**Folding crop-spraying drone, 20 L**

**Who needs it and why**
- Farm-machinery dealers sell it to spraying contractors, who treat wet, steep or small fields that a tractor can't enter.
- It travels in a van with its packs and chemicals. Dealers repair it from stock.

**What it is**
- A multi-rotor spraying drone that folds for transport.

**Targets**
- Carries 20 L of spray liquid (20 kg).
- Sprays up to 4 L/min, with droplet size set separately from flow.
- Empties a full tank on one charge, with 2 minutes left for flying out and back.
- Folded: at most 0.75 × 0.75 m and 1.0 m high. Open: at most 2.0 m across, blades not counted.
- At most 22 kg without packs and liquid.
- Comes down under control if one rotor fails with a full tank.
- Rotor axes stay within 1° of their set direction at full thrust.
- Follows the ground at a set height.

**Handling and care**
- Folds and unfolds by hand, without tools.
- Packs can't be connected the wrong way round.
- Withstands farm chemicals and hosing down. The tank drains without being removed.
- Arms, motors and nozzles can be changed with ordinary hand tools.

**Must fit**
- Two 6-cell, 22 Ah packs in series (44.4 V), each 205 × 92 × 65 mm, 55 N together.
- The common canister cap with an 84 × 6 thread.

**Volume and cost**
- 300 a year.
- Cost to make, without packs: €3,000 at most.

**Our shop and suppliers**
- We mill, turn, rout, cut and bend sheet, weld, print and assemble. Regular suppliers do castings, forgings, extrusions, plastic and rubber mouldings, composites, circuit boards and surface treatment.

**Design reasoning**

**How much lift, and from how many rotors**

I start with the weight. I aim at 20 kg for the machine, 2 kg under the limit; the liquid is 20 kg and the packs are 5.6 kg, so it takes off at 45.6 kg, or 447 N. To steer in gusts I want about twice that in thrust.

Four rotors would be cheapest, but a quadcopter that loses one can't hold itself level. Eight on the same circle would stand 653 mm apart; with the same gap between tips they have 27% less disc area than six, and two more motors to pay for. So I take six, on a 1,706 mm circle. Neighbours stand 853 mm apart, and 762 mm propellers leave 91 mm between tips.

Each rotor hovers at 447 / 6 = 75 N and about 2.7 N m. A direct-drive outrunner of 120 rpm/V gives 0.08 N m/A, so its 39 A rating is 3.1 N m. At full thrust, 154 N, it needs about 5.5 N m, its peak, at 70 A; the speed controller bears 80 A. With one rotor dead and the opposite one idling, four carry 112 N each. That is within their thrust but above their continuous rating, so it serves for landing only.

The blades fold on M5 screws. A blade weighs about 80 g, centred 165 mm from the rotor's axis, so at 4,600 rpm it pulls 0.08 × 0.165 × 482² = 3.1 kN. The hub and a 3 mm top plate hold the screw from both sides. At 1,800 blades of each hand a year, a mould in glass-filled nylon pays; hand-laid blades would eat into the cost aim.

**Folding 670 mm arms into a 750 mm square**

If the arms fold sideways, the one hinged at mid-body reaches 670 mm past its hinge. With 209 mm of box on the other side, that makes about 880 mm. So all six fold down, and the machine stands on rubber plugs in their ends. The price is that the legs are shorter than the arms: the feet hang 245 mm above the ground, and the machine must be lifted while its arms swing. A slip drops 20 kg on hands or feet, so the legs must grow by 300 mm and carry the machine throughout, with the arm ends 55 mm clear of rough ground. That adds 0.4 kg of tube and a longer lever at each landing; strength, footing on slopes, the radar's view past the legs and room beside the folded nozzles must be worked out.

Full thrust puts 154 N × 0.615 m = 95 N m on a hinge. I set the pivot low, so that this moment presses the arm's flange against the bracket 44 mm above it. With the latch's pull, the 5 mm pivot takes about 2.3 kN, or 60 MPa in double shear. The latch then carries only droop and landing shocks. An arm of about 2 kg, centred near 0.5 m, asks 200 N of it. A spring hook could be left half shut, so I use an over-centre toggle with an arched 7075 link as its spring. I estimate its hold at 770 N, still to be measured.

The brackets are milled 6061, screwed between two 3 mm plates 42.5 mm apart. Plates and walls are routed phenolic laminate: no tooling, no corrosion, and it insulates under the boards.

For the arms, phenolic tube of 34.9 mm with a 2 mm wall would be cheapest too. At the socket's mouth the moment is 154 × 540 = 83 N m, and 83,000 / 1,610 mm³ = 52 MPa, which it would bear. Stiffness is another matter. At about 7 GPa, the end would tilt by 154 × 540² / (2 × 7,000 × 28,070) = 0.114 rad, or 6.5°. One degree needs 46 GPa, so the arms are carbon tube of that size, with most of the fibres lengthwise. At about 90 GPa they tilt by 0.114 × 7 / 90 = 0.0089 rad, or 0.5°. The other half degree is left for the hinge and the laminate plates, whose share must be measured with 154 N at the motor. A ply of glass outside and resin on every cut keep the carbon from corroding the aluminium clamps.

**Liquid below, packs above**

The tank hangs under the box between four legs, near the middle, so that the trim hardly shifts as it empties. It rests on rubber sleeves on two cross tubes. The part above the cross tubes holds about 17.0 L and the sump 4.2 L, 21.2 L together. Blow moulding needs a dearer mould than 300 a year repay, so the tank is rotationally moulded in HDPE, with 3.5 mm of play at each leg for its loose tolerances. One level roof lets the air out by the neck, and the sump falls to an outlet and a drain cock.

The legs are bent 20 × 2 mm aluminium tube. In a 2 g landing each takes 224 N at 143 mm, or 32 N m; over 464 mm³ that is 69 MPa. If only two feet take it, as on a slope, it is 138 MPa; 6061-T6 yields at about 276.

Pressure nozzles tie droplet size to flow, so I use four spinning discs with motors of their own. At 5 L/min and 12,000 rpm, each throws 0.021 kg/s off a 27 mm radius: 0.021 × 0.027² × 1,257 = 0.019 N m, plus 0.002 for the seal. The motor is rated at 0.026. A diaphragm pump gives 5 L/min; at 3 bar that is 25 W of its 40. The discs hang on stalks under the side and rear arms and fold along them. Lowered, they clear the ground by about 150 mm when the machine stands on its feet (450 mm on longer legs).

The packs lie on the deck, strapped to a round seat that is also the lid of the service hatch. Their four contacts differ, round or square and pin or socket, so each lead fits one place only.

**Wires, hoses and the order of building**

Supply and signal wires run through a window in each hinge and down inside the tube. The 6 mm hoses run outside, where a leak shows, and loop past the stalk pivots. Flight controller, terrain radar, satellite receiver, pump and speed controllers are bought.

The bottom plate comes first, with leg sockets, brackets, boards and walls. Then the tank goes up under it, and each pair of legs shuts it in on its cross tube. Arms are built and their propellers balanced on the bench, then pinned and plugged in. The deck, hatch and latches follow, and the filler cap and straps come last. To take the tank out, the legs must come off; cleaning needs only the drain and the strainer.

**Verdicts**

- 20 L: met, about 21 L.
- 4 L/min: met by the pump's rating, 5 L/min. Separate droplet size: to be tested.
- One tank on one charge: met by calculation. Hover takes 6,200 W / 44.4 V = 140 A; 7 minutes, all at full weight, use 16.3 of 22 Ah.
- Folded size: met, 0.68 × 0.65 × 0.87 m (0.93 m on longer legs). Open: met, 1.82 m.
- Mass, at most 22 kg: not shown. 20 kg is my aim (20.4 kg on longer legs); all pieces, wires and hoses must be added up, with the larger contacts.
- Landing with one rotor out: to be tested.
- Rotor axes within 1°: to be tested. The carbon tubes take 0.5° by calculation; what the hinges and plates add must be measured before the machine flies.
- Following the ground: to be tested.
- Folding by hand, without tools: missed. It takes no tools, but someone must hold the machine up while its arms swing, until the longer legs are worked out.
- Packs can't be reversed: met.
- Packs and cap fit: met. Lying on their 65 mm sides, the packs take 130 mm between strap slots 140 mm apart; the filler neck has the 84 × 6 thread.
- Chemicals and hosing: missed so far. The hinge windows leave the box open, so the two boards inside are coated once soldered, with their connectors masked. That leaves the connectors bare, and the nozzles' plugs outside aren't sealed: the windows need seals round the looms, the 1 mm gaps between walls and brackets sealant, and the nozzles sealed plugs. None of these is in the model yet, and a hosing test must prove them. Draining in place: met, but for a film on the level floor beside the sump.
- Repair with hand tools: met; arms, motors and nozzles are held by screws.
- 300 a year: met; no process here needs more.
- €3,000: not costed. Routed laminate, the rotationally moulded tank, moulded blades and six arms built mostly from the same parts serve it; the carbon tubes don't.

Weak spots remain. The pack contacts are listed for 250 A, but I would trust bullets of this size to about 150 A: enough for hover, not for the 197 A at rated torque. They could overheat and start a fire, so larger ones, again of four unlike shapes and proven by a heat run at 197 A, must replace them. There is no main fuse or switch; unplugging a pack isolates the machine. A fuse that blew in flight would drop it, so what is to break a short in the pack leads must still be worked out. A blade strap left closed crosses the rotor's disc, so one belt round all six folded arms must replace these straps: no arm can rise until it is off. Its hold on the blades needs a trial, and so does raising each arm by its motor bell: with the belt off, the upright blades can tip a rotor over. The blades' necks need a spin test at twice the pull of full thrust, as propellers usually get: 4,600 × √2 = 6,505 rpm.

The model below doesn't have the longer legs, the larger contacts, the belt, the seals or the sealed plugs. Release waits for them, for every change, test and sum named above and for the costing.

design.py (build123d, millimetres) builds the pieces and their assembly, and ends with product, the parts list, where each made piece names the folder of its shop programs. Its other words: bodies: what moves as one, the first standing still; joins: how the copies of a body hold; joints: a tree, each at 0 in the pose drawn; stops: copies that meet at the end of a range; order: each copy with the way it comes from, and how far; show: about six seconds of the product at work; limbs: a latch, tab or flap that bends as part of its piece; carries: the load of its use; yearly: how many are made in a year; spec: the ratings, loads, sizes and flows of such a product; drives: what moves each axis; tools: tool points with their payload; balances: it walks, flies, swims or balances; harnesses: wires and cables with their ends, holds and runs, cut to length. Part 1 of 3:

FILE: design.py
"""Six-rotor crop sprayer with a 20 L tank, folded for transport and without its packs."""

import functools
import math

from build123d import *


LAMINATE = "phenolic laminate"
BLADE_RESIN = "PA6-GF30"
ALLOY, STRONG_ALLOY = "aluminium 6061-T6", "aluminium 7075-T6"

# Threads, metric coarse unless named
PITCH = {2.5: 0.45, 3: 0.5, 4: 0.7, 5: 0.8}
TAP_DRILL = {2.5: 2.05, 3: 2.5, 4: 3.3, 5: 4.2}
CLEAR = {2.5: 2.9, 3: 3.4, 4: 4.5, 5: 5.5}
CAP_HEAD = {2.5: 4.5, 3: 5.5, 4: 7, 5: 8.5}
NUT = {3: (5.5, 2.4, 4), 4: (7, 3.2, 5), 5: (8, 4.7, 6.2)}  # ISO 10511: across flats, hexagon height, height
SUNK_HEAD = 2.24  # ISO 10642 head, in diameters
PIPE_THREAD, SMALL_PIPE_THREAD = (13, 1.337), (9.7, 0.907)  # G1/4 and G1/8: diameter, pitch
LEAD_IN = 0.5

# Centre box; the mast stands at the front, toward -y
DECK_Z, PLATE_T, BOX_H = 717, 3, 42.5
CEILING_Z = DECK_Z - PLATE_T
FLOOR_Z = CEILING_Z - BOX_H
BELLY_Z = FLOOR_Z - PLATE_T
PLATE_FLAT, PLATE_CORNER = 209, 224
WALL_AT, WALL_L, WALL_T = 197, 175, 2
TAB_AT, TAB_L, TAB_PLAY, TAB_RELIEF = 34, 23, 0.2, 1.3
WALL_HOLE_D = 9
MAST_HOLE = (-61, 34)
LAMP_HOLE = (0, 21)
SPACER_R, SPACER_D, SPACER_ANGLES = 178, 8, (30, 150, 210, 330)
LEAD_HOLE, AERIAL_HOLE, LEAD_HOLE_D = (-177, 64), (-185, -38), 14  # beside the left arm
SEAT_D, SEAT_SCREW_R = 214, 101
HATCH_FLAT, HATCH_CORNER, HATCH_PLAY, PRESS_NUT_D = 94, 100, 0.3, 4.2  # the seat covers the service hatch
PACK_STRAP_Y, PACK_STRAP_W, PACK_SLOT_X, WEBBING_T = 42, 22, 74, 1.2
SOCKET_Y, SOCKET_X, SOCKET_PLAY = 136, (-38, -18, 18, 38), 0.6
POLES = ["Minus pin", "Plus socket", "Minus socket", "Plus pin"]  # four unlike contacts: each pack lead fits one of them only
PLUS_D, PLUS_H, PLUS_BULLET = 14, 13, 8
MINUS_W, MINUS_H, MINUS_BULLET = 12, 9, 7
POLE_FLANGE, POLE_FLANGE_T, POLE_SHANK, POLE_LEAD_Z = 17, 3, 12, -21
CARRIER_L, CARRIER_W, CARRIER_T, CARRIER_H = 106, 20, 7, BOX_H - POLE_FLANGE_T
CARRIER_SCREWS = [(x, y) for x in (-49.5, 49.5) for y in (-6, 6)]
MAST_Y, MAST_D, MAST_L, MAST_SCREW_R = -166, 5, 134, 15
MAST_FOOT_T, MAST_FOOT_H, MAST_GRIP = 3, 25, 18
PUCK_D, PUCK_H, PUCK_SEAT_H, PUCK_GRIP = 62, 13, 13, 10

# Arm hinge, about its pivot: x outward, z up, the arm open
ARMS, SPRAY_ARMS = range(6), range(4)
SIDE_ARMS, REAR_ARMS = (0, 3), (1, 2)
PIVOT_R, PIVOT_Z, FOLD = 238, FLOOR_Z - 0.9, 94
HANG = [90 if k in REAR_ARMS else FOLD for k in ARMS]
HINGE_W, LUG_W, LUG_R, SIDE_PLAY = 42, 22, 5, 0.2
PIVOT_D, PIVOT_L, PIVOT_THREAD_L = 5, 40, 8
BRACKET_LOW, BRACKET_HIGH = FLOOR_Z - PIVOT_Z, CEILING_Z - PIVOT_Z
BRACKET_L, BRACKET_NOSE, CHEEK_T = 89, 14, 7
BRACKET_SCREWS = [(-20 - 21 * i, y) for i in range(4) for y in (-17.5, 17.5)]
WINDOW_H = 30
TUBE_RISE, TUBE_D, TUBE_PLAY, TUBE_WALL = 21, 35, 0.1, 2
FLANGE_T, HEEL, LIP_H, LIP_W = 8, 12.9, 53.5, 34
BARREL_D, BARREL_END, BARREL_GROOVE, CROSS_SCREW_X = 41, 75, 52, 38
RIB_W, RIB_DROP, SLIT = 14, 8, 1.5
CLAMP_SCREW_X, CLAMP_SCREW_Z, CLAMP_SEAT_Y = (30, 46, 66), -3.5, 6
CROSS_HOLE_D = 3.2  # the cross screws clock the tube in its socket and the motor on the tube
LATCH_PIN, LATCH_BORE, PIN_PLAY = (-6, 51), 4, 0.03
LINK_PIN_L, LEVER_PIN_L, PIN_THREAD_L = 40, 25, 7
LINK_L, LINK_W, LINK_EYE, LINK_ARCH = 24, 11, 4, 6
LEVER_W, LEVER_SLOT, LEVER_HEAD_Y, LEVER_NUT_Y = 32, 11, 13, -12
WAVE_T, WAVE_GAP = 0.5, 0.6  # a wave washer on each side of the link keeps the lever where it is put
LEVER_SHAPE = [(-8.6, 2.9, 3), (0, 0, 4.5), (14, -3.1, 2), (35, 3.9, 1)]  # nose, boss, heel, tip
# The arched link is the toggle's spring, 3.2 kN/mm. Beyond the pins' play it is stretched 0.39 at dead centre and 0.24 when shut,
# 1.3 further on: it then holds the arm on its stop, and the lever's heel on the socket, with 770 N, whatever the thrust.
NOSE_SHUT, LATCH_DRAW, NOSE_PLAY = (9, 49.5), 0.3, 0.1
NOSE_SEAT, NOSE_SEAT_R = (NOSE_SHUT[0] + NOSE_PLAY + LATCH_DRAW, NOSE_SHUT[1]), LEVER_SHAPE[0][2] + NOSE_PLAY
LINK_HANG, LINK_LOCKED = -62.6, -10.6
LEVER_HANG = [-60.7 if k in REAR_ARMS else -65.5 for k in ARMS]  # its tip lies on the socket

# Arm end, about the tube's axis
MOTOR_X, TUBE_END = 615, 665
PLUG_H = PIVOT_Z - TUBE_END
WIRE_SLOT_X, WIRE_SLOT = 507, (38, 13)
TAPE_X, TAPE_T = (495, 540), 0.5
MOUNT_L, MOUNT_W, MOUNT_TOP, MOUNT_LOW, KEEL_W, KEEL_STEP = 100, 52, 40, -25, 34, -12
MOUNT_T, STALK_CLAMP_T, PINCH_Y, POST_Y, SADDLE_Z = 12, 16, 21.5, 22, 21
MOUNT_X = (MOUNT_L - MOUNT_T) / 2
PLATE_SCREWS = [(x, y) for x in (-MOUNT_X, MOUNT_X) for y in (-POST_Y, POST_Y)]
FORK_SCREWS = [(x, y) for x in (-4, 4) for y in (-12.5, 12.5)]
ESC, ESC_X = (84, 35, 18), 552
ESC_Z = MOUNT_TOP - ESC[2]
MOTOR_PLATE_T, MOTOR_SCREW_R = 4, 22

# Rotor motor of the 8320 size, from the underside of its base
MOTOR_D, BELL_LOW, BELL_TOP, BELL_BOSS = 92, 8, 38, 40
BASE_D, BASE_STEP, BASE_H, STATOR_BORE = 70, 9, 30, 36
STATOR_D, STATOR_H, MAGNET_D = 83, 20, 89
SHAFT_D, SHAFT_HEAD, BEARING_D, BEARING_W = 12, 16, 28, 8  # sealed bearing 6001-2RS
JOURNAL_D, BELL_FIT_D = SHAFT_D - 0.02, SHAFT_D + 0.04  # ground: the shaft slides through the seated bearings, and is tight in the bell
SPRING_GAP = 0.8  # a wave spring under the bell preloads both bearings; thrust bears on the circlip
BEARING_Z = (3, BASE_H - SPRING_GAP - BEARING_W)
GROOVE_D, GROOVE_W, CIRCLIP_T = 11.5, 1.1, 1  # for circlip DIN 471 12 x 1
GROOVE_Z = BEARING_Z[0] + GROOVE_W - CIRCLIP_T
HUB_SCREW_X = 12
ROTOR_RPM, BELL_UNBALANCE, PROPELLER_UNBALANCE = 4600, 3, 10  # g mm left after balancing: 3 N together at full speed

# Folding propeller, 30 x 10.5 inch
BLADE_PIVOT, ROOT_R, ROOT_T = 31, 16, 10  # 3.1 kN at full speed gives 50 MPa at the edge of the eye
ROOT_CORE, ROOT_WEB = (10, 12.5), 4  # a ring groove in each face cores the root out
BUSH_D, BUSH_BORE, WASHER_D, WASHER_T = 10, 5.1, 20, 0.5
HUB_D, HUB_T, HUB_POST, HUB_PLATE_T = 38, 6.5, (34, 14), 3
HUB_H = HUB_T + ROOT_T + 2 * WASHER_T
BLADE_SWING = (0.6, 8.4)  # how far the two strapped blades stand off the arm's line
SIDE_TURN = -8
BLADE_RANGES = ([-0.5, 203.5], [-0.5, 212.2])  # from the other blade round to the post of the hub
BLADE_ROWS = [  # span, leading edge, trailing edge, thickness, edge land, pitch angle, camber
    (6, 13, -13, 5.6, 5, 0, 0),
    (22, 17, -17, 5.6, 4, 4, 0),
    (48, 23, -26, 5.3, 1.3, 13, 0.8),
    (82, 29, -39, 5, 0.9, 17, 1.8),
    (120, 30, -47, 4.8, 0.9, 15.5, 2.1),
    (162, 28, -42, 4.5, 0.9, 12.5, 1.9),
    (208, 24, -32, 3.8, 0.9, 10.5, 1.5),
    (255, 20, -24, 3, 0.9, 9, 1.1),
    (302, 16, -18, 2.2, 0.9, 8, 0.8),
    (350, 13, -13, 1.5, 0.9, 7.5, 0.3),
]
BLADE_STRAP_X, STALK_STRAP_X, STRAP_W = 393, 476, 16
ROUND_ARM = (0, 0, (TUBE_D - TUBE_PLAY) / 2)
BLADE_STRAP_BENDS = [(0, 113.5, 2.5), ROUND_ARM, (69.4, 64.7, 1.5), (0.5, 36.1, 70)]  # y, z and radius of each turn round blades and arm
SIDE_STRAP_BENDS = [(0, 103.2, 2.5), ROUND_ARM, (78.6, 72.9, 1.5), (19.6, 28.1, 70)]
BLADE_STRAP_LEAN, SIDE_STRAP_LEAN = 28.7, 14.3

# Nozzle stalk: z runs from its pivot to the disc
STALK_DROP, STALK_D, STALK_BORE, STALK_FROM, STALK_TO = 58, 16, 12, 16, 167
STALK_STRAP_BENDS = [(0, -STALK_DROP, (STALK_D - TUBE_PLAY) / 2), ROUND_ARM]
TONGUE_R, TONGUE_T, FORK_EAR, FORK_BASE, STALK_WASHER_T = 8, 8, 4, 4, 0.8
FORK_GAP, FORK_SLIT, FORK_BORE = TONGUE_T + 2 * STALK_WASHER_T, 24, 4.1
SPIGOT_D = STALK_BORE - 0.3
HEAD_Z, HEAD_D, HEAD_H, HEAD_SCREW_R = 183, 50, 24, 19.5
SPRAY_MOTOR_D, SPRAY_MOTOR_Z, SPRAY_SHAFT_D, SPRAY_SCREW_R = 28, (-11, 14), 4, 10
CHAMBER_Z, FEED_Z, FEED_R, ELBOW_SEAT = 18, 9, 17.5, 24
LEAD_NOTCH, LEAD_Z = (6, 10), -7
DISC_D, DISC_Z, DISC_H, DISC_NUB = 54, 25, 22, 6
DISC_TOP = DISC_Z + DISC_H + DISC_NUB
CLIP_GROOVE, CLIP_D, CLIP_T = 3.2, 7, 0.6  # DIN 6799

# Legs and cradle
LEG_AT, LEG_D, LEG_WALL, LEG_SPLAY = (140, 133), 20, 2, 40
LEG_DROP, LEG_BEND, LEG_BEND_R, LEG_SHIN = 238, 45, 60, 175
LEG_FLANGE_D, LEG_FLANGE_T, LEG_SCREW_R, LEG_BARREL_D, LEG_SOCKET_H, LEG_PIN = 42, 5, 16.5, 28, 36, 22
LEG_TOP, DRAWN_TUBE_PLAY = BELLY_Z - LEG_FLANGE_T, 0.2
CRADLE_Z, CRADLE_D, CRADLE_WALL = 508, 18, 1.5
TEE_H, TEE_R, TEE_ARM, TEE_FLOOR, TEE_EAR, TEE_SCREW_X = 24, 13, 38, 14, 22, (17, -28)
STAY_L = 2 * LEG_AT[1] - RIB_W  # ties front and rear legs under the tank's edge
SLEEVE_X, SLEEVE_L, SLEEVE_D, SLEEVE_BORE = 75, 40, 25, 17
HANGER_X, HANGER_W, HANGER_DROP, HANGER_SCREW_Y = 46, 10, 17, 13
TRAY_Z = CRADLE_Z - HANGER_DROP - PLATE_T
RADAR, RADAR_EAR, RADAR_Y = (72, 62, 16), 7, -153
RADAR_SCREWS = [(x, y) for x in (-31, 31) for y in (-25, 25)]
PUMP_Y, PUMP_DROP, PUMP_D, PUMP_PORT_X, PUMP_PORT_Z = 186, 48, 58, -60, -15
PUMP_SCREWS = [(x, y) for x in (-18, 30) for y in (-36, 36)]
INTERFACE, INTERFACE_AT, ANGLE_T = (14, 34, 40), (-170, -70), 1.5
INTERFACE_SOCKET = (0, -INTERFACE[1] / 2 - 5, 10)
ANGLE_LEGS, ANGLE_W = (18, 48), 30
ANGLE_SCREWS = [(12, -8), (12, 8)]

# Tank, from its seat on the cradle
TANK_Z = CRADLE_Z + TEE_H / 2
TANK_H, TANK_W, TANK_FRONT, TANK_REAR, TANK_WALL = LEG_TOP - TANK_Z, 330, -180, 180, 3
TANK_BEAD_X, TANK_BEAD_Y = 40, 60
SEAM_Z, SEAM_W, SEAM_H = 77, 1.2, 0.3
TANK_PLAY = 3.5  # a side, at the leg sockets: the moulding strays by 1% and bulges when full
TANK_NOTCH = [v - LEG_BARREL_D / 2 - TANK_PLAY for v in LEG_AT]
TANK_PAD, TANK_PAD_Y = (100, 25, LEG_FLANGE_T + 0.3), LEG_AT[1]  # 8 mm foam, as squeezed: it keeps the tank down on its cushions
SUMP_KNEE_H, SUMP_H = 76, 100
SUMP_TOP, SUMP_KNEE, SUMP_FLOOR = (152, -107, 107), (120, -62, 97), (70, -42, 10)  # half width, front, rear
FILLER_W, FILLER_END = 152, 324
NECK_Y, NECK_D, NECK_TOP, NECK_MOUTH = 262, 80, 164, 68
NECK_PITCH, NECK_TURNS, NECK_THREAD_H, NECK_THREAD_Z, NECK_START, NECK_PLAY = 6, 2, 2, 148, 45, 0.5
CAP_D, CAP_H, CAP_WALL, GASKET_T, VENT_D, VENT_BORE = 91, 23, 3, 2, 10, 6
CAP_Z = NECK_TOP + 0.8 * GASKET_T + CAP_WALL - CAP_H
OUTLET, DRAIN, OUTLET_D, OUTLET_TURN = (44, -16), (-44, -16), 20, 60
BOSS_D, BOSS_FLANGE_T, OUTLET_H, OUTLET_DROP, OUTLET_REACH, STRAINER_D = 25, 7.5, 12, 14.5, 22, 12
COCK_D, COCK_L, COCK_BORE, COCK_PLUG_D, COCK_PLUG_Z = 22, 26, 8, 13, -15
METER_L = 50
INLET_L, VALVE_L, VALVE_THREAD_L = 18, 16, 7
MANIFOLD_TOP, MANIFOLD_PORTS = 11.5, [(42 - 14 * k, 16) for k in SPRAY_ARMS]
SUMP_Z = TANK_Z - SUMP_H
SPOUT_Z = SUMP_Z - BOSS_FLANGE_T - GASKET_T

# Electronics in the centre box
BOARD_T, BOARD_LIFT = 1.6, 5
BOARD_Z = FLOOR_Z + BOARD_LIFT
POWER_BOARD_FLAT, POWER_BOARD_CORNER = 85, 89
POWER_BOARD_HOLES = [(x, y) for x in (-42, 42) for y in (-36, 36)]
SPRAY_BOARD, SPRAY_BOARD_AT = (52, 64), (150, 138)
SPRAY_BOARD_HOLES = [(x, y) for x in (-21.5, 21.5) for y in (-27.5, 27.5)]
CONTROLLER, POWER_MODULE, RECEIVER, LAMP = (48, 72, 20), (34, 53, 15), (28, 44, 14), (26, 26, 9)
PORT_Z = 13
CONTROLLER_PORTS = {  # place, way out, pins
    "throttle": ((-CONTROLLER[0] / 2, 0), (-1, 0, 0), 10),
    "power": ((CONTROLLER[0] / 2, 20), (1, 0, 0), 5),
    "receiver": ((-CONTROLLER[0] / 2, -20), (-1, 0, 0), 3),
    "lamp": ((0, CONTROLLER[1] / 2), (0, 1, 0), 4),
    "puck": ((0, -CONTROLLER[1] / 2), (0, -1, 0), 4),
    "radar": ((-14, -CONTROLLER[1] / 2), (0, -1, 0), 4),
}
PACK_PAD, PACK_PAD_HOLE = (13, 54), 10
PACK_VOLTS = 44.4
# A rotor hovers on 2.7 N m. Its rated 3.1 N m takes 39 A a phase and turns the propeller at 3350 rpm: 1.1 kW, or 32 A from low packs.
ARM_AMPS, PHASE_AMPS, PUMP_AMPS, NOZZLE_AMPS = 32, 39, 0.9, 1  # at rated torque
SPRAY_AMPS, MODULE_AMPS = PUMP_AMPS + 0.1, 0.3
NOZZLE_RAILS = ["VRIGHT", "VRIGHT", "VLEFT", "VLEFT"]
THROTTLE_LINK = [*(f"PWM{k + 1}" for k in ARMS), "GND", "PUMP_PWM", "NOZZLE_PWM", "FLOW"]
SPRAY_LINK = ["VSPRAY", "GND", "PUMP_PWM", "FLOW"]


# ---------------------------------------------------------------- features

X, Y, Z = Vector(1, 0, 0), Vector(0, 1, 0), Vector(0, 0, 1)


def turned(profile, plane=Plane.XZ):
    """The half section of a round piece, from (radius, z) corners."""
    with BuildSketch(plane) as section:
        Polygon(*profile, align=None)
    return section.sketch


def belt(wheels, plane=Plane.XY, grow=0.0):
    """The outline that a taut band takes round circles (x, y, r), listed anticlockwise."""
    wheels = [(Vector(x, y), r + grow) for x, y, r in wheels]
    leave = []
    for (a, ra), (b, rb) in zip(wheels, wheels[1:] + wheels[:1]):
        run = b - a
        leave.append(math.atan2(run.Y, run.X) - math.acos((ra - rb) / run.length))
    on = lambda wheel, angle: wheel[0] + Vector(math.cos(angle), math.sin(angle)) * wheel[1]
    with BuildSketch(plane) as outline:
        with BuildLine():
            for i, wheel in enumerate(wheels):
                middle = leave[i - 1] + (leave[i] - leave[i - 1]) % math.tau / 2
                ThreePointArc(on(wheel, leave[i - 1]), on(wheel, middle), on(wheel, leave[i]))
                Line(on(wheel, leave[i]), on(wheels[(i + 1) % len(wheels)], leave[i]))
        make_face()
    return outline.sketch


def rod(at, way, d, length, mode=Mode.ADD):
    add(Solid.make_cylinder(d / 2, length, Plane(origin=at, z_dir=way)), mode=mode)


def block(xs, ys, zs, mode=Mode.ADD):
    spans = [sorted(span) for span in (xs, ys, zs)]
    add(Solid.make_box(*(b - a for a, b in spans), Plane(origin=tuple(a for a, _ in spans))), mode=mode)


def hole(at, way, d, depth):
    rod(at, way, d, depth, Mode.SUBTRACT)


def tapped(at, way, d, depth):
    """A blind thread, drilled three pitches deeper."""
    hole(at, way, d, depth)
    hole(at, way, TAP_DRILL[d], depth + 3 * PITCH[d])


def countersink(at, way, d, hole_d):
    add(Solid.make_cone(d / 2, hole_d / 2, (d - hole_d) / 2, Plane(origin=at, z_dir=way)), mode=Mode.SUBTRACT)


def seat(at, way, d, depth):
    """A fitting bore with its lead-in."""
    hole(at, way, d, depth)
    countersink(at, way, d + 2 * LEAD_IN, d)


def both(size):
    return (-size / 2, size / 2)


def polar(r, angle):
    return (r * math.cos(math.radians(angle)), r * math.sin(math.radians(angle)))


def ring(r, count, start=0):
    return [polar(r, start + 360 * i / count) for i in range(count)]


def point(frame, *xyz):
    return [round(v, 3) for v in (frame * Pos(*xyz)).position]


def toward(frame, way):
    return [round(v, 6) for v in ((frame * Pos(*way)).position - frame.position).normalized()]


# ---------------------------------------------------------------- frames

HINGES = [Rot(0, 0, 60 * k) * Pos(PIVOT_R, 0, PIVOT_Z) for k in ARMS]
SOCKETS = [f * Rot(0, angle, 0) for f, angle in zip(HINGES, HANG)]
LINKS = [f * Pos(LATCH_PIN[0], 0, LATCH_PIN[1]) * Rot(0, -LINK_HANG, 0) for f in HINGES]
LEVERS = [f * Pos(LINK_L, 0, 0) * Rot(0, LINK_HANG - angle, 0) for f, angle in zip(LINKS, LEVER_HANG)]
TUBES = [f * Pos(0, 0, TUBE_RISE) for f in SOCKETS]
MOUNTS = [f * Pos(MOTOR_X, 0, 0) for f in TUBES]
CLAMPS = [f * Pos(x, 0, 0) for f in MOUNTS for x in (-MOUNT_X, MOUNT_X)]
MOTORS = [f * Pos(0, 0, MOUNT_TOP + MOTOR_PLATE_T) for f in MOUNTS]
SENSE = [-1 if k % 2 else 1 for k in ARMS]  # 1: anticlockwise from above
ROTORS = [MOTORS[k] * Rot(0, 0, SENSE[k] * SIDE_TURN * (k in SIDE_ARMS)) for k in ARMS]
HUBS = [f * Pos(0, 0, BELL_BOSS) for f in ROTORS]
STALKS = [MOUNTS[k] * Pos(0, 0, -STALK_DROP) * Rot(0, -90, 0) for k in SPRAY_ARMS]
HEADS = [f * Pos(0, 0, HEAD_Z) for f in STALKS]
CORNERS = [(1, 1), (-1, 1), (-1, -1), (1, -1)]
SPLAYS = [LEG_SPLAY, 180 - LEG_SPLAY, 180 + LEG_SPLAY, -LEG_SPLAY]
LEGS = [Pos(sx * LEG_AT[0], sy * LEG_AT[1], LEG_TOP) * Rot(0, 0, a) for (sx, sy), a in zip(CORNERS, SPLAYS)]
TEES = [Pos(sx * LEG_AT[0], sy * LEG_AT[1], CRADLE_Z) * Rot(90 - 90 * sy, 90 - 90 * sx, 0) for sx, sy in CORNERS]
HANGERS = [Pos(sx * HANGER_X, sy * LEG_AT[1], CRADLE_Z) for sx, sy in CORNERS]
ANKLE = Pos(LEG_BEND_R, 0, -LEG_DROP) * Rot(0, -LEG_BEND, 0) * Pos(-LEG_BEND_R, 0, -LEG_SHIN)
MAST = Pos(0, MAST_Y, DECK_Z)
PUCK_SEAT = MAST * Pos(0, 0, MAST_FOOT_H - MAST_GRIP + MAST_L - PUCK_GRIP)
CARRIER = Pos(0, SOCKET_Y, FLOOR_Z)
POWER_BOARD = Pos(0, 0, BOARD_Z)
SPRAY = Rot(0, 0, SPRAY_BOARD_AT[0]) * Pos(SPRAY_BOARD_AT[1], 0, BOARD_Z)
PUMP = Pos(0, PUMP_Y, TRAY_Z - PUMP_DROP)
ANGLE = Pos(*INTERFACE_AT, BELLY_Z)


def blade_places(sense):
    """Where the two folded blades lie on their hub."""
    return [
        Pos(0, side * sense * BLADE_PIVOT, HUB_T + WASHER_T + ROOT_T / 2) * Rot(0, 0, 180 + sense * swing)
        for side, swing in zip((-1, 1), BLADE_SWING)
    ]


# ---------------------------------------------------------------- centre box

DECK_SCREWS = [tuple(point(f, x, y, 0)[:2]) for f in HINGES for x, y in BRACKET_SCREWS]
DECK_SCREWS += [polar(SPACER_R, a) for a in SPACER_ANGLES]
LEG_SCREWS = [tuple(point(f, x, y, 0)[:2]) for f in LEGS for x, y in ring(LEG_SCREW_R, 4)]
BOARD_SCREWS = POWER_BOARD_HOLES + [tuple(point(SPRAY, x, y, 0)[:2]) for x, y in SPRAY_BOARD_HOLES]
MAST_SCREWS = [(x, y + MAST_Y) for x, y in ring(MAST_SCREW_R, 4)]
SEAT_SCREWS = ring(SEAT_SCREW_R, 6)
LEAD_HOLES = [LEAD_HOLE, (LEAD_HOLE[0], -LEAD_HOLE[1]), AERIAL_HOLE]


def clipped_hexagon(flat, corner, turn=0):
    with BuildSketch() as outline:
        RegularPolygon(flat, 6, major_radius=False, rotation=turn)
        RegularPolygon(corner, 6, major_radius=False, rotation=turn + 30, mode=Mode.INTERSECT)
    return outline.sketch


def box_plate():
    """What both plates share: the outline, the walls' slots and the holes over brackets and spacers."""
    outline = clipped_hexagon(PLATE_FLAT, PLATE_CORNER)
    with BuildSketch() as plate:
        add(outline)
        with PolarLocations(WALL_AT, 6, 30), Locations((0, -TAB_AT), (0, TAB_AT)):
            SlotOverall(TAB_L + WALL_T, WALL_T + TAB_PLAY, rotation=90, mode=Mode.SUBTRACT)
        with Locations(*DECK_SCREWS):
            Circle(CLEAR[3] / 2, mode=Mode.SUBTRACT)
    return plate.sketch


def hatch_outline(play=0):
    corners = clipped_hexagon(HATCH_FLAT - play, HATCH_CORNER - play, 30)
    with BuildSketch() as outline:
        add(corners)
        fillet(outline.vertices(), 10)
    return outline.sketch


def make_top_plate():
    with BuildPart() as plate:
        extrude(box_plate(), PLATE_T)
        extrude(hatch_outline(), PLATE_T, mode=Mode.SUBTRACT)
        with BuildSketch():
            with Locations(*MAST_SCREWS):
                Circle(CLEAR[3] / 2)
            with Locations(*SEAT_SCREWS):
                Circle(PRESS_NUT_D / 2)
            with Locations(*[(x, SOCKET_Y) for x in SOCKET_X[0::2]]):
                RectangleRounded(MINUS_W + SOCKET_PLAY, MINUS_W + SOCKET_PLAY, 2.3)
            with Locations(*[(x, SOCKET_Y) for x in SOCKET_X[1::2]]):
                Circle((PLUS_D + SOCKET_PLAY) / 2)
        extrude(amount=PLATE_T, mode=Mode.SUBTRACT)
        with Locations(*[(x, y, PLATE_T) for x, y in DECK_SCREWS]):
            CounterSinkHole(CLEAR[3] / 2, 3 * SUNK_HEAD / 2, PLATE_T, 90)
    return plate.part


def make_bottom_plate():
    with BuildPart() as plate:
        extrude(box_plate(), PLATE_T)
        with BuildSketch():
            with Locations(*LEG_SCREWS):
                Circle(CLEAR[4] / 2)
            with Locations(*BOARD_SCREWS, *[tuple(point(ANGLE, x, y, 0)[:2]) for x, y in ANGLE_SCREWS]):
                Circle(CLEAR[3] / 2)
            with Locations((0, SOCKET_Y)), Locations(*CARRIER_SCREWS):
                Circle(CLEAR[3] / 2)
            with Locations(*LEAD_HOLES):
                Circle(LEAD_HOLE_D / 2)
        extrude(amount=PLATE_T, mode=Mode.SUBTRACT)
    return plate.part


def make_side_wall(cable_hole=None):
    with BuildPart() as wall:
        with BuildSketch():
            with Locations((0, BOX_H / 2)):
                Rectangle(WALL_L, BOX_H)
                with Locations((-TAB_AT, 0), (TAB_AT, 0)):
                    Rectangle(TAB_L, BOX_H + 2 * PLATE_T)
                    with GridLocations(TAB_L + 2 * TAB_RELIEF, BOX_H, 2, 2):
                        Circle(TAB_RELIEF, mode=Mode.SUBTRACT)
            if cable_hole:
                with Locations(cable_hole):
                    Circle(WALL_HOLE_D / 2, mode=Mode.SUBTRACT)
        extrude(amount=WALL_T)
    return wall.part


def make_front_wall():
    return make_side_wall(MAST_HOLE)


def make_rear_wall():
    return make_side_wall(LAMP_HOLE)


def make_battery_seat():
    with BuildPart() as disc:
        with BuildSketch():
            Circle(SEAT_D / 2)
            with GridLocations(2 * PACK_SLOT_X, 2 * PACK_STRAP_Y, 2, 2):
                RectangleRounded(8, PACK_STRAP_W + 4, 2.2, mode=Mode.SUBTRACT)
        extrude(amount=PLATE_T)
        with BuildSketch():  # the straps pass under the seat
            with GridLocations(0, 2 * PACK_STRAP_Y, 1, 2):
                Rectangle(2 * PACK_SLOT_X, PACK_STRAP_W + 4)
        extrude(amount=WEBBING_T, mode=Mode.SUBTRACT)
        with Locations(*[(x, y, PLATE_T) for x, y in SEAT_SCREWS]):
            CounterSinkHole(CLEAR[3] / 2, 3 * SUNK_HEAD / 2, PLATE_T, 90)
    return disc.part


def make_hatch_lid():
    with BuildPart() as lid:  # bonded under the seat: it centres that in the hatch and shuts the straps' slots off from the box
        extrude(hatch_outline(HATCH_PLAY), PLATE_T)
    return lid.part


def make_socket_carrier():
    """A bridge on the bottom plate holds the four pack contacts square and upright, so that the deck lifts off over them."""
    with BuildPart() as carrier:
        with BuildSketch(Plane.XZ) as bridge:
            Rectangle(CARRIER_L, CARRIER_H, align=(Align.CENTER, Align.MIN))
            Rectangle(CARRIER_L - 2 * CARRIER_T, CARRIER_H - CARRIER_T, align=(Align.CENTER, Align.MIN), mode=Mode.SUBTRACT)
            fillet(bridge.vertices().group_by(Axis.Y)[1], 1.5)
        extrude(amount=CARRIER_W / 2, both=True)
        block(both(CARRIER_L), (CARRIER_W / 2 - 3, CARRIER_W / 2), (10, CARRIER_H))  # a web takes the push of the plugs
        with BuildSketch(Plane.XY.offset(CARRIER_H)), Locations(*[(x, 0) for x in SOCKET_X]):
            RectangleRounded(POLE_SHANK + 0.3, POLE_SHANK + 0.3, 1)
        extrude(amount=-CARRIER_T, mode=Mode.SUBTRACT)
        chamfer([edge for rim in carrier.faces().sort_by(Axis.Z)[-1].inner_wires() for edge in rim.edges()], LEAD_IN)
        for x, y in CARRIER_SCREWS:
            hole((x, y, 0), Z, 2.3, 9)
    return carrier.part


def pillar(length):
    with BuildPart() as bar:
        rod((0, 0, 0), Z, SPACER_D, length)
        chamfer(bar.edges().filter_by(GeomType.CIRCLE), LEAD_IN)
        tapped((0, 0, 0), Z, 3, 9)
        tapped((0, 0, length), -Z, 3, 9)
    return bar.part


def make_spacer():
    return pillar(BOX_H)


def make_mast_foot():
    with BuildPart() as foot:
        with BuildSketch() as cross:
            for turn in (0, 90):
                SlotCenterToCenter(2 * MAST_SCREW_R, 7, rotation=turn)
            fillet(cross.vertices().sort_by_distance((0, 0, 0))[:4], 5)
        extrude(amount=MAST_FOOT_T)
        revolve(turned([(0, 0), (6, 0), (6, 15), (4.5, MAST_FOOT_H), (0, MAST_FOOT_H)]))
        seat((0, 0, MAST_FOOT_H), -Z, MAST_D, MAST_GRIP)
        hole((0, 6, 11), -Y, 3, 6)
        for x, y in ring(MAST_SCREW_R, 4):
            hole((x, y, 0), Z, CLEAR[3], MAST_FOOT_T)
    return foot.part


def make_mast_rod():
    with BuildPart() as mast:
        rod((0, 0, 0), Z, MAST_D - 0.1, MAST_L)
    return mast.part


def make_puck_seat():
    with BuildPart() as dish:
        revolve(turned([(0, 0), (5.5, 0), (5.5, 9), (16, 11.5), (16, PUCK_SEAT_H), (0, PUCK_SEAT_H)]))
        seat((0, 0, 0), Z, MAST_D, PUCK_GRIP)
        hole((0, 6, 5), -Y, 3, 6)
    return dish.part


def make_power_board():
    with BuildPart() as board:
        extrude(clipped_hexagon(POWER_BOARD_FLAT, POWER_BOARD_CORNER, 30), BOARD_T)
        for x, y in POWER_BOARD_HOLES:
            hole((x, y, 0), Z, 3.2, BOARD_T)
        for side in (-1, 1):
            hole((side * PACK_PAD[0], PACK_PAD[1], 0), Z, PACK_PAD_HOLE, BOARD_T)
    return board.part


def make_spray_board():
    with BuildPart() as board:
        block(*map(both, SPRAY_BOARD), (0, BOARD_T))
        for x, y in SPRAY_BOARD_HOLES:
            hole((x, y, 0), Z, 3.2, BOARD_T)
    return board.part


# ---------------------------------------------------------------- hinge and toggle latch


def make_hinge_bracket():
    pin_x, pin_z = LATCH_PIN
    back = pin_x - LINK_EYE
    brow = Vector(LATCH_PIN) + Vector(polar(LINK_EYE, 17))
    with BuildPart() as bracket:
        with BuildSketch(Plane.XZ):
            Polygon(
                (-BRACKET_L, BRACKET_LOW), (0, BRACKET_LOW), (0, 45), brow, (back, pin_z),
                (back, BRACKET_HIGH), (-BRACKET_L, BRACKET_HIGH), align=None,
            )
            with Locations(LATCH_PIN):
                Circle(LINK_EYE)
        extrude(amount=HINGE_W / 2, both=True)
        for side in (-1, 1):
            hole((0, side * LUG_W / 2, 0), side * Y, 2 * LUG_R + 1, HINGE_W)
        rod((0, -LUG_W / 2, 0), Y, 2 * LUG_R, LUG_W)
        with BuildSketch():  # two cheeks reach in between the plates
            with Locations((-BRACKET_NOSE - BRACKET_L / 2, 0)):
                RectangleRounded(BRACKET_L, HINGE_W - 2 * CHEEK_T, 8.5)
        extrude(amount=BRACKET_HIGH, mode=Mode.SUBTRACT)
        with BuildSketch(Plane.YZ):
            with Locations((0, TUBE_RISE)):
                RectangleRounded(LUG_W, WINDOW_H, 8)
        extrude(amount=-2 * BRACKET_NOSE, mode=Mode.SUBTRACT)
        with BuildSketch(Plane.XZ):  # the loom is tied to the bar between these slots
            with Locations((-55, TUBE_RISE - 5.5), (-55, TUBE_RISE + 5.5)):
                SlotOverall(56, 8)
        extrude(amount=HINGE_W, both=True, mode=Mode.SUBTRACT)
        for side in both(HINGE_W):
            with BuildSketch(Plane.XZ.offset(side)):
                with Locations((-9.5, 24)):
                    RectangleRounded(13, 32, 3.5)
            extrude(amount=2.5, both=True, mode=Mode.SUBTRACT)
        block((back, 0), both(LINK_W + 2 * SIDE_PLAY), (45, 60), Mode.SUBTRACT)
        hole((0, -HINGE_W / 2, 0), Y, PIVOT_D, HINGE_W)
        hole((pin_x, -HINGE_W / 2, pin_z), Y, LATCH_BORE, HINGE_W)
        for x, y in BRACKET_SCREWS:
            tapped((x, y, BRACKET_HIGH), -Z, 3, 8)
            tapped((x, y, BRACKET_LOW), Z, 3, 8)
    return bracket.part


def make_arm_socket():
    gap = LUG_W + 2 * SIDE_PLAY
    with BuildPart() as socket:
        with BuildSketch(Plane.YZ):
            Polygon((0, -HEEL), (HINGE_W / 2, -HEEL), (HINGE_W / 2, 34), (LIP_W / 2, 44), (LIP_W / 2, LIP_H), (0, LIP_H), align=None)
            mirror(about=Plane.YZ)
        extrude(amount=FLANGE_T)
        rod((0, -HINGE_W / 2, 0), Y, 2 * LUG_R, HINGE_W)
        with BuildSketch(Plane.XZ):
            Polygon((0, 44), (3, LIP_H), (0, LIP_H), align=None)
            with Locations(NOSE_SEAT):
                Circle(NOSE_SEAT_R)
        extrude(amount=HINGE_W, both=True, mode=Mode.SUBTRACT)
        with BuildSketch(Plane.YZ.offset(FLANGE_T)) as barrel:
            with Locations((0, TUBE_RISE)):
                Circle(BARREL_D / 2)
            Rectangle(RIB_W, 2 * RIB_DROP)
            fillet(barrel.vertices().filter_by_position(Axis.Y, 0, 5), 8.5)
        extrude(amount=BARREL_END - FLANGE_T)
        with BuildSketch(Plane.YZ.offset(BARREL_GROOVE)):
            with BuildLine(mode=Mode.PRIVATE):
                path = CenterArc((0, TUBE_RISE), BARREL_D / 2 + 9.5, -45, 270)
            SlotArc(path, 20)
        extrude(amount=1, mode=Mode.SUBTRACT)
        seat((BARREL_END, 0, TUBE_RISE), -X, TUBE_D, BARREL_END - FLANGE_T)
        with BuildSketch(Plane.YZ):
            with Locations((0, TUBE_RISE)):
                RectangleRounded(gap, WINDOW_H, 4)
        extrude(amount=FLANGE_T, mode=Mode.SUBTRACT)
        with BuildSketch(Plane.YZ.offset(-LUG_R)):  # room for the lug; the heel beyond it stops the folded arm
            with Locations((0, LUG_R)):
                RectangleRounded(gap, 28, 3.5)
        extrude(amount=2 * LUG_R + 0.5, mode=Mode.SUBTRACT)
        block((0, BARREL_END), both(SLIT), (-HEEL, 7), Mode.SUBTRACT)
        hole((0, -HINGE_W / 2, 0), Y, PIVOT_D, HINGE_W)
        for side in (-1, 1):
            hole((CROSS_SCREW_X, 0, TUBE_RISE), side * Y, 3, HINGE_W / 2)
        for x in CLAMP_SCREW_X:
            hole((x, CLAMP_SEAT_Y, CLAMP_SCREW_Z), Y, 6, RIB_W)
            hole((x, 0, CLAMP_SCREW_Z), Y, CLEAR[3], RIB_W)
            hole((x, 0, CLAMP_SCREW_Z), -Y, 3, RIB_W)
    return socket.part


def make_latch_link():
    outer = LINK_L / 2 + LINK_EYE
    with BuildPart() as link:
        with BuildSketch(Plane.XZ) as arch:
            with Locations((LINK_L / 2, 0)):
                Circle(outer)
                Circle(outer - LINK_ARCH, mode=Mode.SUBTRACT)
                Rectangle(2 * outer, outer, align=(Align.CENTER, Align.MAX), mode=Mode.SUBTRACT)
            with Locations((0, 0), (LINK_L, 0)):
                Circle(LINK_EYE)
            fillet(arch.vertices().filter_by_position(Axis.Y, 1, LINK_EYE), 4.5)
            with Locations((0, 0), (LINK_L, 0)):
                Circle(LATCH_BORE / 2, mode=Mode.SUBTRACT)
        extrude(amount=LINK_W / 2, both=True)
    return link.part


def make_latch_lever():
    with BuildPart() as lever:
        extrude(belt(LEVER_SHAPE, Plane.XZ), LEVER_W / 2, both=True)
        with BuildSketch():
            with Locations((LEVER_SLOT - 15, 0)):
                RectangleRounded(30, LINK_W + 2 * WAVE_GAP, 2.2)
        extrude(amount=10, both=True, mode=Mode.SUBTRACT)
        hole((0, -LEVER_W / 2, 0), Y, LATCH_BORE, LEVER_W)
        for y, width in ((LEVER_HEAD_Y, CAP_HEAD[4] + 0.2), (LEVER_NUT_Y, NUT[3][0] + 0.1)):  # notches sink the pin's head and trap its nut
            with BuildSketch(Plane.XZ.offset(-y)), Locations((0, -3.6)):
                RectangleRounded(width, 20, width / 2 - 0.5, align=(Align.CENTER, Align.MIN))
            extrude(amount=-y, mode=Mode.SUBTRACT)
    return lever.part


# ---------------------------------------------------------------- arm


def wire_slot():
    with BuildSketch() as slot, Locations((WIRE_SLOT_X, 0)):
        SlotOverall(*WIRE_SLOT)
    extrude(slot.sketch, TUBE_D, mode=Mode.SUBTRACT)


def make_arm_tube():
    d = TUBE_D - TUBE_PLAY
    with BuildPart() as tube:
        with BuildSketch(Plane.YZ.offset(FLANGE_T)):
            Circle(d / 2)
            Circle(d / 2 - TUBE_WALL, mode=Mode.SUBTRACT)
        extrude(amount=TUBE_END - FLANGE_T)
        wire_slot()
        for x in (CROSS_SCREW_X, MOTOR_X - MOUNT_X, MOTOR_X + MOUNT_X):
            hole((x, -d, 0), Y, CROSS_HOLE_D, 2 * d)
    return tube.part


def make_tube_plug():
    outer = (TUBE_D - TUBE_PLAY) / 2
    inner = outer - TUBE_WALL + 0.35
    with BuildPart() as plug:  # the folded machine stands on these
        revolve(turned([
            (0, 1), (inner - 3, 1), (inner - 2.5, -12), (inner - 1, -12), (inner, -10), (inner, 0),
            (outer, 0), (outer, PLUG_H - 2.5), (outer - 1, PLUG_H - 1.5), (2.5, PLUG_H), (0, PLUG_H),
        ]))
    return plug.part


def split_bore(thick):
    """What makes a block a clamp on the arm: the bore, the slit and the holes of the pinch screw."""
    seat((-thick / 2, 0, 0), X, TUBE_D, thick)
    block(both(thick), (0, MOUNT_W), both(SLIT), Mode.SUBTRACT)
    hole((0, PINCH_Y, 0), -Z, CLEAR[4], -KEEL_STEP)
    tapped((0, PINCH_Y, 0), Z, 4, 10)


def make_motor_mount():
    """One of the two clamps under each motor plate; the speed controller passes between its posts."""
    with BuildPart() as mount:
        block(both(MOUNT_T), both(MOUNT_W), (KEEL_STEP, MOUNT_TOP))
        block(both(MOUNT_T), both(KEEL_W), (-SADDLE_Z, KEEL_STEP))
        chamfer(mount.edges().filter_by(Axis.X).group_by(Axis.Z)[0], 7)
        block(both(MOUNT_T), both(ESC[1] + 1), (SADDLE_Z, MOUNT_TOP), Mode.SUBTRACT)
        split_bore(MOUNT_T)
        hole((0, 0, 0), -Y, 3, MOUNT_W / 2)  # for the locating screw
        for y in (-POST_Y, POST_Y):
            tapped((0, y, MOUNT_TOP), -Z, 3, 8)
    return mount.part


def make_stalk_clamp():
    with BuildPart() as clamp:
        block(both(STALK_CLAMP_T), (-SADDLE_Z, MOUNT_W / 2), (KEEL_STEP, SADDLE_Z))
        chamfer(clamp.edges().filter_by(Axis.X).group_by(Axis.Z)[-1], 8)
        block(both(STALK_CLAMP_T), both(KEEL_W), (MOUNT_LOW, KEEL_STEP))
        split_bore(STALK_CLAMP_T)
        for x, y in FORK_SCREWS:
            tapped((x, y, MOUNT_LOW), Z, 3, 7)
    return clamp.part


def make_motor_plate():
    with BuildPart() as plate:
        with BuildSketch() as outline:
            RectangleRounded(MOUNT_L, MOUNT_W + 2, 4)
            Circle(BASE_D / 2)
            fillet([v for v in outline.vertices() if abs(v.X) < BASE_D / 2], 6)
            Circle(11, mode=Mode.SUBTRACT)
            with Locations(*PLATE_SCREWS):
                Circle(CLEAR[3] / 2, mode=Mode.SUBTRACT)
        extrude(amount=MOTOR_PLATE_T)
        for x, y in ring(MOTOR_SCREW_R, 4, 45):
            hole((x, y, 0), Z, CLEAR[4], MOTOR_PLATE_T)
            countersink((x, y, 0), Z, 4 * SUNK_HEAD, CLEAR[4])
    return plate.part


# ---------------------------------------------------------------- rotor motor


def make_motor_base():
    r, hub = BEARING_D / 2 - 0.01, STATOR_BORE / 2 - 0.02  # bearing seats N7
    low, high = BEARING_Z[0] + BEARING_W, BEARING_Z[1]
    with BuildPart() as base:
        revolve(turned([
            (r + LEAD_IN, 0), (BASE_D / 2, 0), (BASE_D / 2, 5), (26, 5), (26, BASE_STEP), (hub, BASE_STEP),
            (hub, BASE_H - LEAD_IN), (hub - LEAD_IN, BASE_H), (r + LEAD_IN, BASE_H), (r, BASE_H - LEAD_IN),
            (r, high), (r - 1.5, high), (r - 1.5, low), (r, low), (r, LEAD_IN),
        ]))
        for x, y in ring(MOTOR_SCREW_R, 4, 45):
            hole((x, y, 0), Z, 4, BASE_STEP)
        for x, y in ring(30.5, 12, 15):
            hole((x, y, 0), Z, 5.5, 5)
    return base.part


def make_motor_bell():
    r, bore, roof = MOTOR_D / 2, SHAFT_D / 2, BELL_TOP - 3
    with BuildPart() as bell:
        revolve(turned([
            (bore, BASE_H), (8, BASE_H), (8, 31.5), (17, 31.5), (17, roof), (MAGNET_D / 2 - 1.5, roof),
            (MAGNET_D / 2 - 1.5, BASE_H), (MAGNET_D / 2, BASE_H), (MAGNET_D / 2, BELL_LOW + LEAD_IN),
            (MAGNET_D / 2 + LEAD_IN, BELL_LOW), (r, BELL_LOW), (r, BELL_TOP - 2.5), (r - 2.5, BELL_TOP),
            (HUB_D / 2 + 2, BELL_TOP), (HUB_D / 2, BELL_BOSS), (bore + LEAD_IN, BELL_BOSS), (bore, BELL_BOSS - LEAD_IN),
        ]))
        with BuildSketch(Plane.XY.offset(roof)):
            with PolarLocations(32, 10):
                SlotOverall(17, 10)
        extrude(amount=3, mode=Mode.SUBTRACT)
        for x in (-HUB_SCREW_X, HUB_SCREW_X):
            hole((x, 0, BELL_BOSS), -Z, 4, 10)
    return bell.part


def make_motor_shaft():
    journal, tight, head = JOURNAL_D / 2, BELL_FIT_D / 2, SHAFT_HEAD / 2
    groove = [(journal, GROOVE_Z - GROOVE_W), (GROOVE_D / 2, GROOVE_Z - GROOVE_W), (GROOVE_D / 2, GROOVE_Z), (journal, GROOVE_Z)]
    with BuildPart() as shaft:
        revolve(turned([
            (0, -1), (journal - LEAD_IN, -1), (journal, -1 + LEAD_IN), *groove,
            (journal, BASE_H), (tight, BASE_H + 0.5), (tight, BELL_BOSS),
            (head - 0.02, BELL_BOSS), (head - 0.02, BELL_BOSS + 2.5), (head - LEAD_IN, BELL_BOSS + 3), (0, BELL_BOSS + 3),
        ]))
    return shaft.part


def make_stator():
    with BuildPart() as stator:
        with BuildSketch():
            Circle(28)
            with PolarLocations(35, 36):
                Rectangle(16, 4)
            Circle(STATOR_D / 2, mode=Mode.INTERSECT)
            Circle(STATOR_BORE / 2, mode=Mode.SUBTRACT)
        extrude(amount=STATOR_H)
        for z in (0, STATOR_H):
            with BuildSketch(Plane.XY.offset(z)):
                with PolarLocations(34.5, 36):
                    Rectangle(10, 4)
            extrude(amount=3.5, both=True)
        block((-42, -36), both(17), (-BASE_STEP + 1, -2))  # the three phase leads leave here
    return stator.part


def make_magnet_ring():
    with BuildPart() as magnets:
        with BuildSketch():
            Circle(MAGNET_D / 2 - 0.03)
            Circle(43.3, mode=Mode.SUBTRACT)
            with PolarLocations(42.7, 40):
                Rectangle(1.6, 5.4)
        extrude(amount=STATOR_H + 2)
    return magnets.part


# ---------------------------------------------------------------- propeller


def hub_outline():
    with BuildSketch() as outline:
        SlotCenterToCenter(2 * BLADE_PIVOT, 22, rotation=90)
        Circle(HUB_D / 2)
        fillet([v for v in outline.vertices() if 1 < abs(v.Y) < HUB_D / 2], 8)
    return outline.sketch


def make_propeller_hub():
    with BuildPart() as hub:
        extrude(hub_outline(), HUB_T)
        with BuildSketch():
            SlotOverall(*HUB_POST)
        extrude(amount=HUB_H)
        seat((0, 0, 0), Z, SHAFT_HEAD, 4)
        for side in (-1, 1):
            hole((side * HUB_SCREW_X, 0, 0), Z, CLEAR[4], HUB_H)
            hole((0, side * BLADE_PIVOT, 0), Z, 5, HUB_T)
            countersink((0, side * BLADE_PIVOT, 0), Z, 5 * SUNK_HEAD, 5)
    return hub.part


def make_hub_plate():
    with BuildPart() as plate:
        extrude(hub_outline(), HUB_PLATE_T)
        for side in (-1, 1):
            hole((side * HUB_SCREW_X, 0, 0), Z, CLEAR[4], HUB_PLATE_T)
            hole((0, side * BLADE_PIVOT, 0), Z, 5.2, HUB_PLATE_T)
    return plate.part


def make_blade_bush():
    return sleeve(BUSH_D, BUSH_BORE, ROOT_T - 0.3)  # spreads the blade's pull over its root


def aerofoil(x, lead, trail, thick, land, pitch, camber):
    """One section of the blade, with a small land at both edges for the mould's parting."""
    fullness = [(0, 0), (0.08, 0.58), (0.3, 1), (0.65, 0.68), (1, 0)]
    slope = math.tan(math.radians(pitch))
    sides = []
    for way, share in ((1, 0.7), (-1, 0.3)):
        chord = [(lead + (trail - lead) * s, f) for s, f in fullness]
        points = [Vector(x, y, y * slope + f * camber + way * (land / 2 + share * f * (thick - land))) for y, f in chord]
        sides.append(Edge.make_spline(points[::way], parameters=list(range(len(points)))))
    back, face = sides
    return Face(Wire([back, Edge.make_line(back @ 1, face @ 0), face, Edge.make_line(face @ 1, back @ 0)]))


@functools.cache
def make_blade_ccw():
    with BuildPart() as blade:
        loft([aerofoil(*row) for row in BLADE_ROWS])
        root = [(0, -ROOT_T / 2), (ROOT_R - 0.1, -ROOT_T / 2), (ROOT_R, -1.5), (ROOT_R, 1.5), (ROOT_R - 0.1, ROOT_T / 2), (0, ROOT_T / 2)]
        revolve(turned([(-r, z) for r, z in root]))
        hole((0, 0, -ROOT_T), Z, BUSH_D + 0.2, 2 * ROOT_T)
        inner, outer = ROOT_CORE
        groove = [(inner, ROOT_T / 2), (inner + 0.1, ROOT_WEB / 2), (outer - 0.1, ROOT_WEB / 2), (outer, ROOT_T / 2)]
        for side in (-1, 1):
            revolve(turned([(-r, side * z) for r, z in groove]), mode=Mode.SUBTRACT)
    return blade.part


def make_blade_cw():
    other = make_blade_ccw()
    with BuildPart() as blade:
        mirror(other, about=Plane.XZ)
    return blade.part

# ---------------------------------------------------------------- nozzle


def make_stalk_fork():
    top = STALK_DROP + MOUNT_LOW
    with BuildPart() as fork:
        with BuildSketch(Plane.XZ):
            Circle(TONGUE_R)
            Rectangle(2 * TONGUE_R, top, align=(Align.CENTER, Align.MIN))
        extrude(amount=FORK_GAP / 2 + FORK_EAR, both=True)
        block(both(2 * TONGUE_R), both(KEEL_W), (top - FORK_BASE, top))
        block(both(2 * TONGUE_R), both(FORK_GAP), both(2 * TONGUE_R), Mode.SUBTRACT)
        for side in (-1, 1):  # slits beside the stop let the screw draw the ears together
            block(both(2 * TONGUE_R), (side * FORK_GAP / 2, side * (FORK_GAP / 2 - SLIT)), (0, FORK_SLIT), Mode.SUBTRACT)
        hole((0, -KEEL_W / 2, 0), Y, FORK_BORE, KEEL_W)
        for x, y in FORK_SCREWS:
            hole((x, y, top), -Z, CLEAR[3], FORK_BASE)
    return fork.part


def make_stalk_knuckle():
    spigot, collar = SPIGOT_D / 2, STALK_FROM - 4
    with BuildPart() as knuckle:
        revolve(turned([(0, collar), (9.5, collar), (9.5, STALK_FROM), (spigot, STALK_FROM), (spigot, 39), (spigot - 1, 40), (0, 40)]))
        with BuildSketch(Plane.XZ) as tongue:  # its two flats stop the stalk, folded and lowered
            Polygon((-TONGUE_R, -TONGUE_R), (TONGUE_R, -TONGUE_R), (TONGUE_R, collar), (-TONGUE_R, collar), align=None)
            fillet(tongue.vertices().sort_by_distance((TONGUE_R, -TONGUE_R, 0))[0], TONGUE_R + 0.5)
            Circle(FORK_BORE / 2, mode=Mode.SUBTRACT)
        extrude(amount=TONGUE_T / 2, both=True)
    return knuckle.part


def sleeve(d, bore, length):
    with BuildPart() as tube:
        with BuildSketch():
            Circle(d / 2)
            Circle(bore / 2, mode=Mode.SUBTRACT)
        extrude(amount=length)
    return tube.part


def make_stalk_tube():
    return sleeve(STALK_D - TUBE_PLAY, STALK_BORE, STALK_TO - STALK_FROM)


def make_nozzle_cap():
    stop, room = STALK_TO - HEAD_Z, SPRAY_MOTOR_D / 2 + 0.1
    with BuildPart() as cap:
        revolve(turned([
            (STALK_D / 2 + LEAD_IN, -32), (11, -32), (11, -21), (HEAD_D / 2 - 1, -5), (HEAD_D / 2 - 1, 0),
            (room + LEAD_IN, 0), (room, -LEAD_IN), (room, -12), (6, -12), (6, stop), (STALK_D / 2, stop), (STALK_D / 2, -32 + LEAD_IN),
        ]))
        for x in (-HEAD_SCREW_R, HEAD_SCREW_R):
            hole((x, 0, 0), -Z, CLEAR[3], 4)
            hole((x, 0, -4), -Z, 6, 20)
        block(both(LEAD_NOTCH[0]), (0, HEAD_D), (-LEAD_NOTCH[1], 0), Mode.SUBTRACT)  # open to the rim: it slides over the motor's leads
    return cap.part


def make_nozzle_housing():
    r, room, floor = HEAD_D / 2, SPRAY_MOTOR_D / 2 + 0.1, SPRAY_MOTOR_Z[1]
    ribs = [corner for z in (15, 19.5) for corner in ((r, z), (r - 1.5, z), (r - 1.5, z + 2), (r, z + 2))]
    with BuildPart() as housing:
        revolve(turned([
            (room + LEAD_IN, 0), (r - 1, 0), (r, 1), *ribs, (r, HEAD_H), (4, HEAD_H), (4, HEAD_H - 3), (2.5, HEAD_H - 3),
            (2.5, floor), (room, floor), (room, LEAD_IN),
        ]))
        with BuildSketch(Plane.XY.offset(CHAMBER_Z)):  # liquid chamber round the shaft's tube
            Circle(20)
            Circle(6, mode=Mode.SUBTRACT)
        extrude(amount=HEAD_H, mode=Mode.SUBTRACT)
        hole((0, -ELBOW_SEAT, FEED_Z), -Y, 10, 2)
        hole((0, -ELBOW_SEAT, FEED_Z), Y, 5, 5)
        hole((0, -ELBOW_SEAT, FEED_Z), Y, TAP_DRILL[5], 7.5)
        hole((0, -FEED_R, CHAMBER_Z), -Z, 2.5, CHAMBER_Z - FEED_Z)
        for side in (-1, 1):
            hole((side * SPRAY_SCREW_R, 0, floor), Z, CLEAR[2.5], CHAMBER_Z - floor)
            tapped((side * HEAD_SCREW_R, 0, 0), Z, 3, 8)
    return housing.part


def make_spray_disc():
    r, top = DISC_D / 2, DISC_H + DISC_NUB
    with BuildPart() as disc:
        revolve(turned([
            (r - 1, 0), (r, 0), (r, 5), (12, DISC_H), (5.5, DISC_H), (5.5, top - LEAD_IN), (5, top),
            (SPRAY_SHAFT_D / 2, top), (SPRAY_SHAFT_D / 2, 17), (11, 17),
        ]))
        hole((0, 6, DISC_H + DISC_NUB / 2), -Y, 3, 6)
    return disc.part


# ---------------------------------------------------------------- transport straps


def strap_round(wheels, side):
    """A hook-and-loop strap drawn tight round the arm and what is folded along it; its ends meet on that side."""
    with BuildPart() as strap:
        extrude(belt(wheels, Plane.YZ, WEBBING_T), STRAP_W / 2, both=True)
        extrude(belt(wheels, Plane.YZ), STRAP_W / 2, both=True, mode=Mode.SUBTRACT)
        block(both(STRAP_W), both(0.2), (0, side * 120), Mode.SUBTRACT)
    return strap.part


def make_blade_strap():
    return strap_round(BLADE_STRAP_BENDS, 1)


def make_side_strap():
    return strap_round(SIDE_STRAP_BENDS, 1)


def make_stalk_strap():
    return strap_round(STALK_STRAP_BENDS, -1)


# ---------------------------------------------------------------- legs and cradle


def make_leg():
    with BuildPart() as leg:
        with BuildLine(Plane.XZ) as path:
            Line((0, 0), (0, -LEG_DROP))
            knee = JernArc((0, -LEG_DROP), (0, -1), LEG_BEND_R, LEG_BEND)
            Line(knee @ 1, knee @ 1 + (knee % 1) * LEG_SHIN)
        with BuildSketch():
            Circle(LEG_D / 2)
            Circle(LEG_D / 2 - LEG_WALL, mode=Mode.SUBTRACT)
        sweep(path=path.line)
        hole((-LEG_D, 0, -LEG_PIN), X, 4.2, 2 * LEG_D)
    return leg.part


def make_foot():
    grip = LEG_D / 2 - LEG_WALL + 0.3
    with BuildPart() as foot:
        revolve(turned([(0, -14), (11, -14), (11, 0), (grip, 0), (grip, 14), (grip - 1, 16), (4.5, 16), (4, -8), (0, -8)]))
        fillet(foot.edges().sort_by(Axis.Z)[0], 7)
    return foot.part


def make_leg_socket():
    r, low = LEG_BARREL_D / 2, LEG_FLANGE_T - LEG_SOCKET_H
    with BuildPart() as socket:
        revolve(turned([(0, low), (r - LEAD_IN, low), (r, low + LEAD_IN), (r, 0), (LEG_FLANGE_D / 2, 0),
            (LEG_FLANGE_D / 2, LEG_FLANGE_T), (0, LEG_FLANGE_T)]))
        seat((0, 0, low), Z, LEG_D + DRAWN_TUBE_PLAY, -low)
        hole((0, 0, 0), Z, LEG_D - 2 * LEG_WALL, LEG_FLANGE_T)
        hole((0, 0, -LEG_PIN), X, 4, r)
        for x, y in ring(LEG_SCREW_R, 4):
            hole((x, y, 0), Z, 4, LEG_FLANGE_T)
    return socket.part


def make_tee_clamp():
    with BuildPart() as tee:
        with BuildSketch() as plan:
            Circle(TEE_R)
            Rectangle(TEE_ARM, 2 * TEE_R, align=(Align.MAX, Align.CENTER))
            Rectangle(TEE_EAR, RIB_W, align=(Align.MIN, Align.CENTER))
            fillet(plan.vertices().filter_by_position(Axis.X, 5, TEE_R), 4.5)
        extrude(amount=TEE_H / 2, both=True)
        with BuildSketch(Plane.YZ.offset(-TEE_ARM)):
            Circle(2 * TEE_R)
            Circle(TEE_H / 2 - 0.2, mode=Mode.SUBTRACT)
        extrude(amount=TEE_ARM - TEE_FLOOR - 3, mode=Mode.SUBTRACT)
        seat((0, 0, TEE_H / 2), -Z, LEG_D + DRAWN_TUBE_PLAY, TEE_H)
        seat((-TEE_ARM, 0, 0), X, CRADLE_D + DRAWN_TUBE_PLAY, TEE_ARM - TEE_FLOOR)
        block((0, TEE_EAR), both(SLIT), both(TEE_H), Mode.SUBTRACT)
        for x in TEE_SCREW_X:
            hole((x, -TEE_R, 0), Y, CLEAR[3], 2 * TEE_R)
    return tee.part


def make_cradle_tube():
    with BuildPart() as tube:
        with BuildSketch(Plane.YZ):
            Circle(CRADLE_D / 2)
            Circle(CRADLE_D / 2 - CRADLE_WALL, mode=Mode.SUBTRACT)
        extrude(amount=LEG_AT[0] - TEE_FLOOR - 0.5, both=True)
        for side in (-1, 1):
            hole((side * (LEG_AT[0] + TEE_SCREW_X[1]), -CRADLE_D, 0), Y, CLEAR[3], 2 * CRADLE_D)
    return tube.part


def make_side_stay():
    return pillar(STAY_L)


def make_tank_cushion():
    return sleeve(SLEEVE_D, SLEEVE_BORE, SLEEVE_L)
